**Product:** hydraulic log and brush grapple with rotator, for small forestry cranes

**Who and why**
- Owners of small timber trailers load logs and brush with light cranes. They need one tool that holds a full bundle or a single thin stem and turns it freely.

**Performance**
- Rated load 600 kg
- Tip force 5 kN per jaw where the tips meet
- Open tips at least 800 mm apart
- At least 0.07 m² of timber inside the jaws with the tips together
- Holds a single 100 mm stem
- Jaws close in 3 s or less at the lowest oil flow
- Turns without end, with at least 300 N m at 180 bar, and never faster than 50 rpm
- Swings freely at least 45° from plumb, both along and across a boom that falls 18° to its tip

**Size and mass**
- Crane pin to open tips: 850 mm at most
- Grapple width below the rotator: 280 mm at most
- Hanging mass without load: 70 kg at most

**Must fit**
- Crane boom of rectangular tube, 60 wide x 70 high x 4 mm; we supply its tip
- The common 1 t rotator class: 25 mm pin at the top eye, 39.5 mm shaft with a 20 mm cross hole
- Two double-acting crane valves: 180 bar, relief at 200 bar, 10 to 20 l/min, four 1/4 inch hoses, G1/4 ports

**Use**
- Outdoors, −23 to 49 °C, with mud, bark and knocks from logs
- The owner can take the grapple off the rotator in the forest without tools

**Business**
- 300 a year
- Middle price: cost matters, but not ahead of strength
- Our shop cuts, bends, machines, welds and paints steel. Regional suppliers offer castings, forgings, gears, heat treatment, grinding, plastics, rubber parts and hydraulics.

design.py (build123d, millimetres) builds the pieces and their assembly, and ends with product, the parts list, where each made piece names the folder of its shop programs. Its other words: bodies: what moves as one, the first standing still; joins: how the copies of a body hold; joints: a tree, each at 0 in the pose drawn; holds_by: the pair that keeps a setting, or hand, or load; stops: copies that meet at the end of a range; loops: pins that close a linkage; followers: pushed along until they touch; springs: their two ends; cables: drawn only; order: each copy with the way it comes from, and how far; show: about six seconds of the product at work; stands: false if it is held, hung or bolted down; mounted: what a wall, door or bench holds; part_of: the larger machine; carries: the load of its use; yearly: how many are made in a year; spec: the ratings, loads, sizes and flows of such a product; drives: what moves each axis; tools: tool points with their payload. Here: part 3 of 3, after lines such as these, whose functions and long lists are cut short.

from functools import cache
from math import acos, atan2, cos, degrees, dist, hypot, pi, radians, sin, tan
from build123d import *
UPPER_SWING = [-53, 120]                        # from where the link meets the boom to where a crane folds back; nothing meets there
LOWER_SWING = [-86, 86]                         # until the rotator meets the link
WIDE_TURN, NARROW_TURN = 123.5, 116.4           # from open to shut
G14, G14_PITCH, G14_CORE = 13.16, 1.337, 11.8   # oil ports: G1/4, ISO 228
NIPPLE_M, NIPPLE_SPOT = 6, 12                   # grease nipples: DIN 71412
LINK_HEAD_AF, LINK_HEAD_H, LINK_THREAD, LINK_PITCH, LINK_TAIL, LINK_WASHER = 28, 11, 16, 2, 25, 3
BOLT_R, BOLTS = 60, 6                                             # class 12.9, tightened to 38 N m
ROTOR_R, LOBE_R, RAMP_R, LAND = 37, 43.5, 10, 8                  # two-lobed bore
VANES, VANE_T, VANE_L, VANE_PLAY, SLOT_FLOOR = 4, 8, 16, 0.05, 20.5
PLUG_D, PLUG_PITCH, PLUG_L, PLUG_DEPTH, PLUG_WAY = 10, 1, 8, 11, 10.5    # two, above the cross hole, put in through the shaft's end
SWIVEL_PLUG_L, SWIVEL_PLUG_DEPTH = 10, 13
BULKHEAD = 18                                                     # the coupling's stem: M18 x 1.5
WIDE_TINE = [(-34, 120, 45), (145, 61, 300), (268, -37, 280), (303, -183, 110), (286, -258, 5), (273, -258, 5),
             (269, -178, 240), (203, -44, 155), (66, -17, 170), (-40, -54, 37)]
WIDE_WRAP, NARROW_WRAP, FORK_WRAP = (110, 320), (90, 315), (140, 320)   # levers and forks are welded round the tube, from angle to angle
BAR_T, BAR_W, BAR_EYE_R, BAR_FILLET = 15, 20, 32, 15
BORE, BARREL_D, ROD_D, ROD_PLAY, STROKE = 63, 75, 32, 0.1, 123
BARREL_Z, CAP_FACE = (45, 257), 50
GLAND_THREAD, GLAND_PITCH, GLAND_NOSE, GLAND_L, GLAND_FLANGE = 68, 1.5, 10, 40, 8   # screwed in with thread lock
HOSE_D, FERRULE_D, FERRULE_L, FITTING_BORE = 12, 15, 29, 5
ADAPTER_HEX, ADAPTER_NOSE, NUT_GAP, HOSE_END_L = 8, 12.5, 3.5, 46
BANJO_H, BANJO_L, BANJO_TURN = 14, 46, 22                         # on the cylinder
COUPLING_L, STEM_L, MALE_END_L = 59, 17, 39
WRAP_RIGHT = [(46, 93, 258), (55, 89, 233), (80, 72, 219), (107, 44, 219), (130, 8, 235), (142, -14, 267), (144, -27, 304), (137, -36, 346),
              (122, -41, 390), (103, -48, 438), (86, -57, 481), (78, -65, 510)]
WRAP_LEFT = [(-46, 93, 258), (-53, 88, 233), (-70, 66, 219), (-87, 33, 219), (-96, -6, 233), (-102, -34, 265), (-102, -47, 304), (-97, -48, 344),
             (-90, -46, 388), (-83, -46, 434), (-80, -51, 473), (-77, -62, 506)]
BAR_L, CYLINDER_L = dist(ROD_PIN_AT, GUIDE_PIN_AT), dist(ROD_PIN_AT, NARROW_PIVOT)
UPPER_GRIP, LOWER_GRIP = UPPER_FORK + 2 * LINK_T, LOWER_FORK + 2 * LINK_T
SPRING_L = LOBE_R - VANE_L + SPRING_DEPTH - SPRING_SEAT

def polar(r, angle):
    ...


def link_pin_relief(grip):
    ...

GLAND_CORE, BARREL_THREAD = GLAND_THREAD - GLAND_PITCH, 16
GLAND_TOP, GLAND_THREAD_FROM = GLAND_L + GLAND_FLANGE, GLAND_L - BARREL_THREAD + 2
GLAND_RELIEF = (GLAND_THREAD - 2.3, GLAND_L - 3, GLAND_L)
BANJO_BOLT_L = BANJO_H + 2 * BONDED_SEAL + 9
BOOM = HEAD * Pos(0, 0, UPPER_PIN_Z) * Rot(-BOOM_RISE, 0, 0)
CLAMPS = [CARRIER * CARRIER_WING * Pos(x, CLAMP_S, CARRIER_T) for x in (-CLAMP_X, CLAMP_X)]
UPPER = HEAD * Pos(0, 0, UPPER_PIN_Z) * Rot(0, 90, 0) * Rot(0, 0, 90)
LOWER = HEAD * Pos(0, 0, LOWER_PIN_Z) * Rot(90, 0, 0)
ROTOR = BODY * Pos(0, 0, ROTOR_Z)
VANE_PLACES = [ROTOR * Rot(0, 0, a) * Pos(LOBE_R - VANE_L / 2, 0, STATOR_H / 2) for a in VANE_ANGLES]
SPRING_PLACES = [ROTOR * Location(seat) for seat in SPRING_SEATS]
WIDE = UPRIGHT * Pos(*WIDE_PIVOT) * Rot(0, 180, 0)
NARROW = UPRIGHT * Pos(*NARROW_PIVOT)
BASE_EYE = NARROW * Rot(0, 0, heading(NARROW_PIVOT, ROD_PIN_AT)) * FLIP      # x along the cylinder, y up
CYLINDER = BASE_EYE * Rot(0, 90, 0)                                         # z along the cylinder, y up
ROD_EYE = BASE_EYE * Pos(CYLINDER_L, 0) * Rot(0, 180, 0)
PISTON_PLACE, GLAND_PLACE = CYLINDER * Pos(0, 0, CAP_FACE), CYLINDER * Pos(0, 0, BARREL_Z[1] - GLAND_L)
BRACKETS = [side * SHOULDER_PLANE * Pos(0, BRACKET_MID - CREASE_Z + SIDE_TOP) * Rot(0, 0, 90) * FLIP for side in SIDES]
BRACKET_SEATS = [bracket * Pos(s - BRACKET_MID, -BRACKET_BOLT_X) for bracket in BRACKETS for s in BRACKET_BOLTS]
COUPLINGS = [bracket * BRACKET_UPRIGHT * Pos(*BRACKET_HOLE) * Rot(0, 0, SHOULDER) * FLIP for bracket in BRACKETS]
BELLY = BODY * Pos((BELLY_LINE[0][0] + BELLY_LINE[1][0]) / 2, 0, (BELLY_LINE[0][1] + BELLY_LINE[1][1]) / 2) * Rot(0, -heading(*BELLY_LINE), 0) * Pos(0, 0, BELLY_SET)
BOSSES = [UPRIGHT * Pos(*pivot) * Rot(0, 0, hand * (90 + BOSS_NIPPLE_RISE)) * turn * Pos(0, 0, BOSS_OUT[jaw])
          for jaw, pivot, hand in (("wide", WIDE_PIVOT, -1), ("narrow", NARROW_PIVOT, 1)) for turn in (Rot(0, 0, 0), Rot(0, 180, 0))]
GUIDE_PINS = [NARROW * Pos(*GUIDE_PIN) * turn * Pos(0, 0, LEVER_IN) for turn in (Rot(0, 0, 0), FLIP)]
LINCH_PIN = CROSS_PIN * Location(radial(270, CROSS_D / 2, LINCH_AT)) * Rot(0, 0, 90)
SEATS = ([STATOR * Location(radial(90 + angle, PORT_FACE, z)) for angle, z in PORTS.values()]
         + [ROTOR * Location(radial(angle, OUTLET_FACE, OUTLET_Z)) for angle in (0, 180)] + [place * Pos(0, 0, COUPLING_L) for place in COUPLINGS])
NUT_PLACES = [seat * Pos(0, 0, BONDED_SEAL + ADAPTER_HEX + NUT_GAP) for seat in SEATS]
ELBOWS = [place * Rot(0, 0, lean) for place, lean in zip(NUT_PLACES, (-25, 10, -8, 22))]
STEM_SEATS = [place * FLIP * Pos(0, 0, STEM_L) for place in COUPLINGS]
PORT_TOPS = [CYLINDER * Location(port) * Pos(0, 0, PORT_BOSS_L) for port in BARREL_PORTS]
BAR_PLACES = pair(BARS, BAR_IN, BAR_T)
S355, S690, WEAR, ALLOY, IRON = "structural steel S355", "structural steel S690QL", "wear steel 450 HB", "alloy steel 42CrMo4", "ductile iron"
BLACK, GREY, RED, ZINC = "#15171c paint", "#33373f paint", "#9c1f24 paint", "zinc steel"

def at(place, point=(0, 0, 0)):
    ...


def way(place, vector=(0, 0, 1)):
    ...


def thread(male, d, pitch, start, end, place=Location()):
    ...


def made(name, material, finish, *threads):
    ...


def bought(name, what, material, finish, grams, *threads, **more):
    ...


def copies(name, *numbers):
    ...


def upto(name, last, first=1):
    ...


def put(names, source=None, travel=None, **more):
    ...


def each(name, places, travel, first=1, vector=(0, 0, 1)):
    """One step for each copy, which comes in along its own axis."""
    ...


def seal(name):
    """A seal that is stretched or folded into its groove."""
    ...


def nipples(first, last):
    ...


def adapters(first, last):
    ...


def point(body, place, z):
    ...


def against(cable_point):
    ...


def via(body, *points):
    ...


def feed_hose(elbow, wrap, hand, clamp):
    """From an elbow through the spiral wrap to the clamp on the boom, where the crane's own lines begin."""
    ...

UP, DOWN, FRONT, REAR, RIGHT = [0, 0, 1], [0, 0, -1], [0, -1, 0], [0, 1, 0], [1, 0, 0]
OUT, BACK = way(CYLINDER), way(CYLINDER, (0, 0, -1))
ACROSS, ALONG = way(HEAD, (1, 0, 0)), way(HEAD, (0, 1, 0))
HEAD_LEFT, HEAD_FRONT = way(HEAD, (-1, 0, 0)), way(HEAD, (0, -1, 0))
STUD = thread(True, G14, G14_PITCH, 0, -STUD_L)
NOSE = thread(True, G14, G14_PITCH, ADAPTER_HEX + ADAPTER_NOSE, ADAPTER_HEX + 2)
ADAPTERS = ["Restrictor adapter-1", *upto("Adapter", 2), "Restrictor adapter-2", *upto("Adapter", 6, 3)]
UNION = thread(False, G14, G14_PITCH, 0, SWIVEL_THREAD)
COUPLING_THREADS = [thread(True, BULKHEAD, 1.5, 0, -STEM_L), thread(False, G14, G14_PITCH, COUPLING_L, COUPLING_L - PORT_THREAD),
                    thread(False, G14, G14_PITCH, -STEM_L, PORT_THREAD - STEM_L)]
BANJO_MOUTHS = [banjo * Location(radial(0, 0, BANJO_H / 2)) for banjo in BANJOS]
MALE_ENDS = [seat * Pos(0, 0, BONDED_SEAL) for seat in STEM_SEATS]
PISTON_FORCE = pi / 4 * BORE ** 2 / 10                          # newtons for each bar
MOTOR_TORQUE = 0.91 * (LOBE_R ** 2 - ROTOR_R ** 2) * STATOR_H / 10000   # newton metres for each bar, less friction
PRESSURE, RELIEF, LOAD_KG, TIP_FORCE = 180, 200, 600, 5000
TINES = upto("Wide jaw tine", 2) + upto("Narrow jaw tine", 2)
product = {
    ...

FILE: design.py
    "pieces": {
        **made("Boom tip", S355, RED), **made("Boom end", S355, RED), **made("Boom bush", S355, RED), **made("Boom spacer", S355, ZINC), **made("Hose carrier", S355, RED),
        **made("Boom lug", S355, RED), **made("Link plate", S355, GREY), **made("Upper cheek", S355, GREY), **made("Lower cheek", S355, GREY),
        **made("Upper pin", ALLOY, ZINC, thread(True, LINK_THREAD, LINK_PITCH, UPPER_GRIP + LINK_TAIL, link_pin_relief(UPPER_GRIP)[2])),
        **made("Lower pin", ALLOY, ZINC, thread(True, LINK_THREAD, LINK_PITCH, LOWER_GRIP + LINK_TAIL, link_pin_relief(LOWER_GRIP)[2])),
        **made("Top cover", IRON, GREY), **made("Bottom cover", IRON, GREY), **made("Fitting guard", IRON, GREY), **made("Motor stator", ALLOY, GREY),
        **made("Motor rotor shaft", ALLOY, "steel"), **made("Vane", "bearing steel 100Cr6", "steel"), **made("Vane spring", "spring steel", "steel"),
        **made("Seal cup", "mild steel S235", ZINC), **made("Shaft pin", ALLOY, ZINC),
        **made("Front side", S355, BLACK), **made("Rear side", S355, BLACK), **made("Mount plate", S355, BLACK), **made("Belly plate", S355, BLACK),
        **made("Shaft socket", S355, BLACK), **made("Pivot boss", S355, BLACK), **made("Coupling bracket", S355, BLACK),
        **made("Wide jaw tine", WEAR, BLACK), **made("Wide jaw doubler", WEAR, BLACK), **made("Wide jaw tube", S690, BLACK), **made("Wide jaw brace", S355, BLACK),
        **made("Wide jaw lever", WEAR, BLACK), **made("Narrow jaw tine", WEAR, BLACK), **made("Narrow jaw doubler", WEAR, BLACK), **made("Narrow jaw tube", S690, BLACK),
        **made("Narrow jaw brace", S355, BLACK), **made("Narrow jaw lever", WEAR, BLACK), **made("Narrow jaw ear", WEAR, BLACK), **made("Jaw stop", S355, BLACK),
        **made("Narrow jaw fork", WEAR, BLACK), **made("Jaw gusset", S355, BLACK), **made("Pin keeper", S355, BLACK), **made("Pivot pin", ALLOY, BLACK), **made("Rod pin", ALLOY, BLACK),
        **made("Guide bar", S355, BLACK), **made("Guide pin", ALLOY, "blackened steel"),
        **made("Base sleeve", S355, BLACK), **made("Nipple guard", S355, BLACK), **made("Cylinder cap", S355, BLACK), **made("Port boss", S355, BLACK),
        **made("Cylinder barrel", S355, BLACK, thread(False, GLAND_THREAD, GLAND_PITCH, BARREL_Z[1], BARREL_Z[1] - BARREL_THREAD)),
        **made("Gland", IRON, "blackened steel", thread(True, GLAND_THREAD, GLAND_PITCH, GLAND_THREAD_FROM, GLAND_RELIEF[1])),
        **made("Piston", IRON, "steel"), **made("Piston rod", ALLOY, "chrome"), **made("Rod sleeve", S355, BLACK),
        "Boom stop bolt": {"bought": "ISO4017 M12x70"}, "Boom stop nut": {"bought": "ISO7040 M12"},

        "Clamp bolt": {"bought": "ISO4017 M6x45"}, "Clamp nut": {"bought": "ISO7040 M6"},
        "Link nut": {"bought": "ISO7040 M16", "finish": ZINC}, "Link washer": {"bought": "ISO7089 M16", "finish": ZINC}, "Piston nut": {"bought": "ISO10511 M20x1.5"},
        "Housing screw": {"bought": "ISO4762 M8x55", "finish": GREY}, "Guard screw": {"bought": "ISO4762 M8x30", "finish": ZINC},
        "Bracket bolt": {"bought": "ISO4017 M8x20"}, "Bracket nut": {"bought": "ISO7040 M8"},
        "Keeper screw with thread lock": {"bought": "ISO7380 M8x12", "finish": "blackened steel"}, "Guide screw with thread lock": {"bought": "ISO7380 M10x20"},
        # The O-rings are of 90 Shore, against extrusion
        **{name: {"bought": f"ORING {size}", "material": "rubber NBR"} for name, size in
           (("Housing O-ring", "103x2"), ("Gland O-ring", "57.5x3"), ("Piston O-ring", "16.5x2"))},
        **bought("Dowel", "hardened dowel pin ISO 8734, 5 x 50", "bearing steel 100Cr6", "steel", 8),
        **bought("Guard washer", "spring lock washer DIN 7980 M8", "spring steel", ZINC, 1),
        **bought("Oil plug", "taper screw plug DIN 906 M10 x 1, with thread sealant", "steel", "steel", 3, thread(True, PLUG_D, PLUG_PITCH, 0, 0.5 - PLUG_L)),
        **bought("Swivel plug", "taper screw plug DIN 906 R1/4, with thread sealant", "steel", "steel", 8, thread(True, G14, G14_PITCH, 0, 0.5 - SWIVEL_PLUG_L)),
        **bought("Swivel seal", "rotary glide seal with energiser 35 x 42.5 x 3.2, polyurethane, 300 bar", "TPU", "blue plastic", 2),
        **bought("Shaft seal", "rotary glide seal with energiser 39.5 x 47 x 3.2, polyurethane, 300 bar", "TPU", "blue plastic", 2),
        **bought("Guide washer", "hardened washer DIN 6340 M10, 10.5 x 28 x 4", "steel", "blackened steel", 17),
        **bought("Thrust bearing", "thrust ball bearing 51108, 40 x 60 x 13", "bearing steel 100Cr6", "steel", 75),
        **bought("Thrust bearing washer", "thrust ball bearing 51108, 40 x 60 x 13", "bearing steel 100Cr6", "steel", 45),
        **bought("Shim", "precision shim 40 x 60 x 0.5, picked from a set to centre the rotor under the rated load", "steel", "steel", 6),
        **bought("V-ring", "V-ring seal VA 40, NBR", "rubber NBR", "black rubber", 4),
        **bought("Rod seal", "U-ring rod seal 32 x 40 x 5.7, polyurethane", "TPU", "blue plastic", 3),
        **bought("Wiper", "wiper seal ISO 6195-A, 32 x 40 x 5/8, polyurethane", "TPU", "blue plastic", 3),
        **bought("Piston seal", "piston seal 63 x 52 x 4.2, polyurethane", "TPU", "yellow plastic", 5),
        **bought("Guide ring", "guide strip 9.5 x 1.5, PTFE and bronze", "PTFE", "brown plastic", 8, flexible=True),
        **bought("Long bush", "wrapped bronze bush ISO 3547, 30 x 34 x 25", "phosphor bronze", "bronze", 43),
        **bought("Boss bush", "wrapped bronze bush ISO 3547, 30 x 34 x 30", "phosphor bronze", "bronze", 51),
        **bought("Short bush", "wrapped bronze bush ISO 3547, 30 x 34 x 15", "phosphor bronze", "bronze", 26),
        **bought("Grease nipple", "grease nipple DIN 71412 A M6", "steel", ZINC, 3, thread(True, NIPPLE_M, 1, 0, -4)),
        **bought("Linch pin", "linch pin clip 6 x 34", "spring steel", ZINC, 15),
        **bought("Bonded seal", "bonded sealing washer 14 x 18.7 x 1.5, for G1/4", "steel", ZINC, 2),
        **bought("Adapter", "hydraulic adapter G1/4 male to G1/4 male, 400 bar", "steel", ZINC, 38, STUD, NOSE),
        **bought("Restrictor adapter", "hydraulic adapter G1/4 with one-way restrictor, 1 mm, free outflow, 400 bar", "steel", ZINC, 42, STUD, NOSE),
        **bought("Hose end", "crimped hose fitting 1/4 inch, G1/4 swivel nut, 225 bar", "steel", ZINC, 47, UNION),
        **bought("Elbow hose end", "crimped hose fitting 1/4 inch, 90 degrees, G1/4 swivel nut, 225 bar", "steel", ZINC, 53, UNION),
        **bought("Male hose end", "crimped hose fitting 1/4 inch, G1/4 male, 225 bar", "steel", ZINC, 56, STUD),
        **bought("Banjo hose end", "crimped hose fitting 1/4 inch, banjo G1/4, 225 bar", "steel", ZINC, 48),
        **bought("Banjo bolt", "banjo bolt G1/4", "steel", ZINC, 36, thread(True, G14, G14_PITCH, -BANJO_H, -BANJO_BOLT_L)),
        **bought("Quick coupling", "hydraulic quick coupling ISO 7241-A 1/4 inch, bulkhead socket with loose plug, 350 bar", "steel", ZINC, 210, *COUPLING_THREADS),
        **bought("Reversed coupling", "hydraulic quick coupling ISO 7241-A 1/4 inch, bulkhead plug with loose socket, 350 bar", "steel", ZINC, 210, *COUPLING_THREADS),
        **bought("Bulkhead nut", "bulkhead nut M18 x 1.5", "steel", ZINC, 17, thread(False, BULKHEAD, 1.5, 0, 9)),
        **bought("Hose clamp", "twin hose clamp DIN 3015-3, 12 mm", "PP", "#3f9c8a plastic", 25),
        **bought("Clamp cover", "cover plate for twin clamp DIN 3015-3, 34 x 30 x 3", "steel", ZINC, 23),
        **bought("Right spiral wrap", "spiral hose wrap, polyethylene, 28 mm", "HDPE", "#f0c437 plastic", 55, flexible=True),
        **bought("Left spiral wrap", "spiral hose wrap, polyethylene, 28 mm", "HDPE", "#f0c437 plastic", 50, flexible=True),
    },
    "bodies": {
        "crane": ["Boom tip-1"],
        "link": ["Link plate-1", "Upper pin-1", "Lower pin-1", *upto("Upper cheek", 2), *upto("Lower cheek", 2), *upto("Link washer", 2), *upto("Link nut", 2)],
        "housing": ["Top cover-1", "Motor stator-1", "Bottom cover-1", "Fitting guard-1", "Shaft seal-1", "Thrust bearing-1", "Grease nipple-2", "Right spiral wrap-1",
                    "Left spiral wrap-1", *upto("Housing screw", BOLTS), *upto("Guard washer", 2), *upto("Guard screw", 2), *upto("Dowel", 2), *upto("Housing O-ring", 2),
                    *upto("Swivel seal", 2), *upto("Bonded seal", 4), *ADAPTERS[:4], *upto("Elbow hose end", 4)],
        "body": ["Motor rotor shaft-1", "Thrust bearing washer-1", "Shim-1", "Swivel plug-1", "V-ring-1", "Seal cup-1", "Shaft pin-1", "Linch pin-1", "Front side-1",
                 "Rear side-1", "Mount plate-1", "Belly plate-1", "Shaft socket-1", *upto("Oil plug", 2), *upto("Vane spring", 2 * VANES), *upto("Pivot boss", 4), *upto("Boss bush", 4),
                 *upto("Grease nipple", 6, 3), *upto("Coupling bracket", 2), *upto("Bracket bolt", 4), *upto("Bracket nut", 4), *upto("Bonded seal", 10, 5),
                 *ADAPTERS[4:], *upto("Hose end", 4), *upto("Male hose end", 2), "Quick coupling-1", "Reversed coupling-1", *upto("Bulkhead nut", 2)],
        **{f"vane {n}": [f"Vane-{n}"] for n in range(1, VANES + 1)},
        "wide jaw": ["Wide jaw tube-1", "Wide jaw brace-1", "Pivot pin-1", "Rod pin-1", *upto("Wide jaw tine", 2), *upto("Wide jaw doubler", 2), *upto("Wide jaw lever", 2),
                     *upto("Jaw gusset", 2), *copies("Pin keeper", 1, 3), *copies("Keeper screw with thread lock", 1, 3)],
        "narrow jaw": ["Narrow jaw tube-1", "Narrow jaw brace-1", "Pivot pin-2", "Pin keeper-2", "Keeper screw with thread lock-2", *upto("Narrow jaw tine", 2), *upto("Narrow jaw doubler", 2),
                       *upto("Narrow jaw lever", 2), *upto("Narrow jaw ear", 2), *upto("Jaw stop", 2), *upto("Jaw gusset", 4, 3), *upto("Guide pin", 2),
                       *upto("Narrow jaw fork", 2), *upto("Guide washer", 2), *upto("Guide screw with thread lock", 2)],
        "front bar": ["Guide bar-1", *upto("Short bush", 2), *upto("Grease nipple", 11, 10)],
        "rear bar": ["Guide bar-2", *upto("Short bush", 4, 3), *upto("Grease nipple", 13, 12)],
        "barrel": ["Cylinder barrel-1", "Cylinder cap-1", "Base sleeve-1", "Gland-1", "Gland O-ring-1", "Rod seal-1", "Wiper-1", *upto("Nipple guard", 2), *upto("Port boss", 2),
                   *upto("Long bush", 2), *upto("Grease nipple", 8, 7), *upto("Bonded seal", 14, 11), *upto("Banjo hose end", 2), *upto("Banjo bolt", 2)],
        "rod": ["Piston rod-1", "Rod sleeve-1", "Piston-1", "Piston nut-1", "Piston seal-1", "Guide ring-1", "Piston O-ring-1", "Grease nipple-9", *upto("Long bush", 4, 3)],
    },
    # All welds are MAG, with wire of 460 MPa yield: butt welds, or fillets with a throat of 5 mm at the wide jaw's levers, 4 on the rest of the jaws and 3.5 elsewhere.
    # Their beads are not drawn
    "joins": [
        *[[a, b, "weld"] for a, b in (
            ("Boom end-1", "Boom tip-1"), ("Boom bush-1", "Boom tip-1"), ("Hose carrier-1", "Boom tip-1"), ("Boom lug-1", "Boom tip-1"), ("Boom lug-2", "Boom tip-1"),
            *[(cheek_copy, "Link plate-1") for cheek_copy in upto("Upper cheek", 2) + upto("Lower cheek", 2)],
            ("Front side-1", "Rear side-1"), ("Shaft socket-1", "Mount plate-1"),
            *[(part, side) for side in ("Front side-1", "Rear side-1") for part in ("Mount plate-1", "Belly plate-1")],
            *[(f"Pivot boss-{n}", "Front side-1" if n % 2 else "Rear side-1") for n in range(1, 5)],
            *[(f"{jaw} jaw {part}-{n}", f"{jaw} jaw tube-1") for jaw in ("Wide", "Narrow") for part in ("tine", "lever") for n in (1, 2)],
            *[(f"{jaw} jaw doubler-{n}", f"{jaw} jaw tine-{n}") for jaw in ("Wide", "Narrow") for n in (1, 2)],
            *[(f"Jaw gusset-{n + k}", other) for jaw, k in (("Wide", 0), ("Narrow", 2)) for n in (1, 2) for other in (f"{jaw} jaw tine-{n}", f"{jaw} jaw tube-1")],
            *[("Wide jaw brace-1", f"Wide jaw tine-{n}") for n in (1, 2)], *[("Narrow jaw brace-1", f"Narrow jaw doubler-{n}") for n in (1, 2)],
            *[(f"{part}-{n}", f"Narrow jaw tine-{n}") for part in ("Narrow jaw ear", "Jaw stop") for n in (1, 2)],
            *[(f"Narrow jaw {part}-{n}", "Narrow jaw tube-1") for part in ("ear", "fork") for n in (1, 2)],
            ("Pin keeper-1", "Pivot pin-1"), ("Pin keeper-2", "Pivot pin-2"), ("Pin keeper-3", "Rod pin-1"),
            ("Cylinder cap-1", "Cylinder barrel-1"), ("Cylinder cap-1", "Base sleeve-1"), ("Rod sleeve-1", "Piston rod-1"),
            *[(f"Port boss-{n}", "Cylinder barrel-1") for n in (1, 2)], *[(f"Nipple guard-{n}", "Base sleeve-1") for n in (1, 2)])],
        *[[f"Boss bush-{n}", f"Pivot boss-{n}", "press"] for n in range(1, 5)],
        *[[f"Long bush-{n}", host, "press"] for n, host in enumerate(2 * ["Base sleeve-1"] + 2 * ["Rod sleeve-1"], 1)],
        *[[f"Short bush-{n}", f"Guide bar-{(n + 1) // 2}", "press"] for n in range(1, 5)],
        ["Seal cup-1", "Motor rotor shaft-1", "press"], ["Thrust bearing washer-1", "Motor rotor shaft-1", "press"],
        ["Linch pin-1", "Shaft pin-1", "clamp"],
    ],
    "joints": [
        {"name": "upper swing", "type": "hinge", "on": "crane", "moves": "link", "at": at(UPPER), "axis": ACROSS, "range": UPPER_SWING, "holds_by": "load"},
        {"name": "lower swing", "type": "hinge", "on": "link", "moves": "housing", "at": at(LOWER), "axis": ALONG, "range": LOWER_SWING, "holds_by": "load"},
        {"name": "rotation", "type": "hinge", "on": "housing", "moves": "body", "at": at(ROTOR), "axis": UP},
        *[{"name": f"vane {n}", "type": "slide", "on": "body", "moves": f"vane {n}", "at": at(place), "axis": way(place, (1, 0, 0)), "range": [ROTOR_R - LOBE_R, 0]}
          for n, place in enumerate(VANE_PLACES, 1)],
        {"name": "wide jaw", "type": "hinge", "on": "body", "moves": "wide jaw", "at": at(WIDE), "axis": FRONT, "range": [0, WIDE_TURN]},
        {"name": "narrow jaw", "type": "hinge", "on": "body", "moves": "narrow jaw", "at": at(NARROW), "axis": REAR, "range": [0, NARROW_TURN]},
        {"name": "barrel", "type": "hinge", "on": "body", "moves": "barrel", "at": at(NARROW), "axis": REAR},
        {"name": "grip", "type": "slide", "on": "barrel", "moves": "rod", "at": at(GLAND_PLACE), "axis": OUT, "range": [0, STROKE]},
        *[{"name": bar_name, "type": "hinge", "on": "wide jaw", "moves": bar_name, "at": at(place, (-BAR_L / 2, 0, BAR_T / 2)), "axis": FRONT}
          for bar_name, place in zip(("front bar", "rear bar"), BAR_PLACES)],
    ],
    "loops": [{"between": ["rod", "wide jaw"], "at": at(ROD_EYE), "axis": FRONT},
              *[{"between": [bar_name, "narrow jaw"], "at": at(place, (BAR_L / 2, 0, BAR_T / 2)), "axis": FRONT} for bar_name, place in zip(("front bar", "rear bar"), BAR_PLACES)]],
    "stops": [{"joint": "grip", "at": 0, "between": ["Piston-1", "Cylinder cap-1"]}, {"joint": "grip", "at": STROKE, "between": ["Piston-1", "Gland-1"]}],
    "followers": [{"joint": f"vane {n}", "between": [f"Vane-{n}", "Motor stator-1"], "toward": 1} for n in range(1, VANES + 1)],
    "springs": [{"copy": f"Vane spring-{k + 1}", "from": ["body", at(place)], "to": [f"vane {k // 2 + 1}", at(place, (0, 0, SPRING_L))]} for k, place in enumerate(SPRING_PLACES)],
    # Rated at the working pressure, peak at the relief valve's
    # The cylinder's figures are for gripping; it opens with three quarters of them
    "drives": [
        {"joint": "rotation", "by": ["Motor stator-1", "Motor rotor shaft-1"], "rated": round(PRESSURE * MOTOR_TORQUE), "peak": round(RELIEF * MOTOR_TORQUE), "speed": 240},
        {"joint": "grip", "by": ["Cylinder barrel-1", "Piston rod-1"], "rated": round(PRESSURE * PISTON_FORCE, -2), "peak": round(RELIEF * PISTON_FORCE, -2), "speed": 80},
    ],
    "tools": [{"on": "Belly plate-1", "at": at(BELLY), "payload_kg": LOAD_KG}],
    # Supply: the crane's pump, 180 bar and 10 to 20 l/min behind a relief valve of 200 bar; there are no wires, boards or sensors.
    # Turning valve: hoses 1 and 4 to the outer ports of the top cover, and down to the stator. It belongs to the crane, and has a relief
    # of 200 bar on each port, over which a turning load runs out.
    # Gripping valve: hoses 2 and 3 to the inner ports and through the shaft; to grip, hoses 2, 5 and 7 over the rear coupling to the piston side;
    # to open, hoses 3, 6 and 8 over the front coupling to the rod side. Both valves spring to their closed centre, which stops and holds the drives.
    "cables": [{"d": HOSE_D, "finish": "black rubber", "through": through} for through in (
        feed_hose(ELBOWS[0], WRAP_LEFT, -1, CLAMPS[0]), feed_hose(ELBOWS[1], WRAP_LEFT, 1, CLAMPS[0]),
        feed_hose(ELBOWS[2], WRAP_RIGHT, -1, CLAMPS[1]), feed_hose(ELBOWS[3], WRAP_RIGHT, 1, CLAMPS[1]),
        [point("body", NUT_PLACES[4], HOSE_END_L - 5), *via("body", (113, 2, 187), (150, 16, 177), (166, 50, 164), (150, 84, 155)),
         against(point("body", NUT_PLACES[7], HOSE_END_L - 5))],
        [point("body", NUT_PLACES[5], HOSE_END_L - 5), *via("body", (-113, -2, 187), (-150, -16, 177), (-166, -50, 164), (-150, -84, 155)),
         against(point("body", NUT_PLACES[6], HOSE_END_L - 5))],
        [point("body", MALE_ENDS[1], MALE_END_L - 5), *via("body", (-110, 98, 154), (-156, 91, 158), (-192, 64, 147), (-202, 34, 121), (-176, 22, 99), (-128, 28, 90)),
         *via("barrel", (-40, 32, 76), (30, 30, 68)), against(point("barrel", BANJO_MOUTHS[0], BANJO_L - 5))],
        [point("body", MALE_ENDS[0], MALE_END_L - 5), *via("body", (108, -98, 153), (152, -93, 156), (180, -76, 143), (193, -55, 114), (182, -42, 80), (148, -38, 66)),
         *via("barrel", (90, -36, 65), (45, -30, 66)), against(point("barrel", BANJO_MOUTHS[1], BANJO_L - 5))])],
    "order": [
        put("Boom tip-1"), put("Boom bush-1", ACROSS, 60), put("Hose carrier-1", way(BOOM), 40), put("Boom end-1", way(BOOM, (0, -1, 0)), 130), *nipples(1, 1),
        put("Boom lug-1", ACROSS, 10), put("Boom lug-2", HEAD_LEFT, 10),
        put("Boom spacer-1", way(BOOM, (0, -1, 0)), 210), put("Boom stop bolt-1", ACROSS, 75), put("Boom stop nut-1", HEAD_LEFT, 25),
        *each("Hose clamp", CLAMPS, 15), *each("Clamp cover", CLAMPS, 15), *each("Clamp bolt", CLAMPS, 46), *each("Clamp nut", CLAMPS, 15, vector=(0, 0, -1)),
        {"group": "link", "steps": [put("Link plate-1"), put("Upper cheek-1", ACROSS, 20), put("Upper cheek-2", HEAD_LEFT, 20), put(upto("Lower cheek", 2), DOWN, 20)]},
        put("@link", DOWN, 70), put("Upper pin-1", ACROSS, 105), put("Link washer-1", HEAD_LEFT, 30), put("Link nut-1", HEAD_LEFT, 30),
        {"group": "rotator", "steps": [
            put("Motor rotor shaft-1"), put("Swivel plug-1", UP, 12), put(upto("Oil plug", 2), DOWN, 40),
            *each("Vane spring", SPRING_PLACES, SPRING_L), *each("Vane", VANE_PLACES, 20, vector=(1, 0, 0)),
            {"group": "stator", "steps": [put("Motor stator-1"), put("Housing O-ring-1", DOWN, 10), put("Housing O-ring-2", UP, 10)]},
            put("@stator", UP, 90), {"group": "top", "steps": [put("Top cover-1"), seal(upto("Swivel seal", 2))]},
            put("@top", UP, 50), put(upto("Dowel", 2), DOWN, 50), put("Shim-1", DOWN, 120), put(["Thrust bearing-1", "Thrust bearing washer-1"], DOWN, 120),
            {"group": "bottom", "steps": [put("Bottom cover-1"), seal("Shaft seal-1")]},
            put("@bottom", DOWN, 125), put(upto("Housing screw", BOLTS), DOWN, 65), put("V-ring-1", DOWN, 85), put("Seal cup-1", DOWN, 85), *nipples(2, 2), *adapters(1, 6),
            *each("Elbow hose end", ELBOWS, 12), put("Fitting guard-1", UP, 110), put(upto("Guard washer", 2), UP, 20), put(upto("Guard screw", 2), UP, 32)]},
        put("@rotator", DOWN, 60), put("Lower pin-1", ALONG, 90), put("Link washer-2", HEAD_FRONT, 30), put("Link nut-2", HEAD_FRONT, 30),
        {"group": "grapple", "steps": [
            put("Mount plate-1"), put("Shaft socket-1", UP, 30), put("Front side-1", FRONT, 70), put("Rear side-1", REAR, 70), put("Belly plate-1", DOWN, 20),
            *each("Pivot boss", BOSSES, 35), *each("Boss bush", BOSSES, 35), *nipples(3, 6),
            *each("Coupling bracket", BRACKETS, 20), *each("Bracket bolt", BRACKET_SEATS, 25), *each("Bracket nut", BRACKET_SEATS, 15, vector=(0, 0, -1)),
            {"group": "wide jaw", "steps": [
                put("Wide jaw tube-1"), put("Wide jaw lever-1", REAR, 60), put("Wide jaw lever-2", FRONT, 60), put("Wide jaw tine-1", REAR, 15), put("Wide jaw tine-2", FRONT, 15),
                put("Wide jaw brace-1", DOWN, 60), put("Jaw gusset-1", FRONT, 10), put("Jaw gusset-2", REAR, 10), put("Wide jaw doubler-1", REAR, 10), put("Wide jaw doubler-2", FRONT, 10),
                {"group": "cylinder", "steps": [
                    put("Cylinder barrel-1"), put(upto("Port boss", 2), way(CYLINDER, (0, 1, 0)), 10), put("Cylinder cap-1", BACK, 10), put("Base sleeve-1", BACK, 10),
                    put(upto("Nipple guard", 2), way(CYLINDER, (0, 1, 0)), 10), put("Long bush-1", way(BASE_EYE), 30), put("Long bush-2", way(BASE_EYE, (0, 0, -1)), 30), *nipples(7, 8),
                    {"group": "rod", "steps": [
                        put("Piston rod-1"), put("Rod sleeve-1", OUT, 10), put("Long bush-3", way(ROD_EYE), 30), put("Long bush-4", way(ROD_EYE, (0, 0, -1)), 30), *nipples(9, 9),
                        {"group": "gland", "steps": [put("Gland-1"), seal(["Gland O-ring-1", "Rod seal-1", "Wiper-1"])]},
                        put("@gland", BACK, 220), seal("Piston O-ring-1"),
                        {"group": "piston", "steps": [put("Piston-1"), seal("Piston seal-1"), put("Guide ring-1", in_place="wound")]},
                        put("@piston", BACK, 50), put("Piston nut-1", BACK, 30)]},
                    put("@rod", OUT, 215), *each("Bonded seal", PORT_TOPS, 10, 11), *each("Banjo hose end", PORT_TOPS, 10), *each("Bonded seal", PORT_TOPS, 10, 13),
                    *each("Banjo bolt", PORT_TOPS, 30)]},
                put("@cylinder", RIGHT, 60),
                *[step for n, side in ((1, FRONT), (2, REAR)) for step in (
                    {"group": f"bar {n}", "steps": [put(f"Guide bar-{n}"), put(copies("Short bush", 2 * n - 1, 2 * n), side, 18), *nipples(8 + 2 * n, 9 + 2 * n)]},
                    put(f"@bar {n}", DOWN, 70))],
                {"group": "rod pin", "steps": [put("Rod pin-1"), put("Pin keeper-3", REAR, 10)]},
                put("@rod pin", REAR, 150), put("Keeper screw with thread lock-3", REAR, 16)]},
            put("@wide jaw", path=[[-100, 0, 0], [-30, 0, 25], [-370, 0, 0]]),
            {"group": "narrow jaw", "steps": [
                put("Narrow jaw tube-1"), put("Narrow jaw lever-1", FRONT, 60), put("Narrow jaw lever-2", REAR, 60), put(upto("Narrow jaw fork", 2), way(NARROW, (*polar(1, sum(FORK_WRAP) / 2), 0)), 30),
                put("Narrow jaw tine-1", FRONT, 25), put("Narrow jaw tine-2", REAR, 25),
                put("Narrow jaw doubler-1", REAR, 10), put("Narrow jaw doubler-2", FRONT, 10), put("Narrow jaw brace-1", RIGHT, 60), put("Jaw gusset-3", REAR, 10),
                put("Jaw gusset-4", FRONT, 10), put(["Narrow jaw ear-1", "Jaw stop-1"], FRONT, 15), put(["Narrow jaw ear-2", "Jaw stop-2"], REAR, 15)]},
            put("@narrow jaw", RIGHT, 120),
            *[step for n in (1, 2) for step in ({"group": f"pivot pin {n}", "steps": [put(f"Pivot pin-{n}"), put(f"Pin keeper-{n}", FRONT, 10)]}, put(f"@pivot pin {n}", FRONT, 245))],
            put(upto("Keeper screw with thread lock", 2), FRONT, 16), *each("Guide pin", GUIDE_PINS, 30, vector=(0, 0, -1)), *each("Guide washer", GUIDE_PINS, 10), *each("Guide screw with thread lock", GUIDE_PINS, 70),
            put("Quick coupling-1", way(COUPLINGS[0]), 25), put("Reversed coupling-1", way(COUPLINGS[1]), 25), *each("Bulkhead nut", STEM_SEATS, 20), *each("Bonded seal", STEM_SEATS, 10, 9), *each("Male hose end", STEM_SEATS, 15),
            *adapters(7, 8), *each("Hose end", NUT_PLACES[6:], 15, 3)]},
        put("@grapple", DOWN, 60), put("Shaft pin-1", RIGHT, 85), put("Linch pin-1", way(LINCH_PIN), 40), *each("Hose end", NUT_PLACES[4:6], 15),
        put(["Right spiral wrap-1", "Left spiral wrap-1"], in_place="wound"),
    ],
    "show": [
        {"move": {"grip": 100}, "seconds": 1.5},
        {"move": {"rotation": 180, "upper swing": 12}, "seconds": 1.5},
        {"move": {"upper swing": 4, "lower swing": 6, "grip": STROKE}, "seconds": 1},
        {"move": {"rotation": 360, "upper swing": 0, "lower swing": 0}, "seconds": 1.5},
        {"move": {"grip": 0}, "seconds": 1.5},
    ],
    "carries": [{"on": TINES, "newtons": 10 * LOAD_KG}],
    "spec": {
        "grams": 62300, "use": "outdoor", "celsius": [-23, 49],
        "mates": [["Top cover-1", "G1/4"], ["Motor rotor shaft-1", "G1/4"]],
        # Each jaw's tips press with TIP_FORCE where they meet, and with less toward both ends of the stroke
        "work": [{"drive": "grip", "by": "fluid", "out": "wide jaw", "travel": WIDE_TURN, "newtons": round(TIP_FORCE * hypot(*WIDE_TINE[4][:2]), -3),
                  "rated": round(PRESSURE * PISTON_FORCE, -2)}],
        "loads": [{"in": copy, "bar": RELIEF} for copy in ("Cylinder barrel-1", "Motor stator-1")],
        "flows": [{"of": "oil", "bar": PRESSURE, "in": at(inlet, (0, 0, -2)), "out": at(outlet, (0, 0, -2)), "bore": 4}
                  for inlet, outlet in ((SEATS[1], SEATS[4]), (SEATS[2], SEATS[5]))],
    },
}
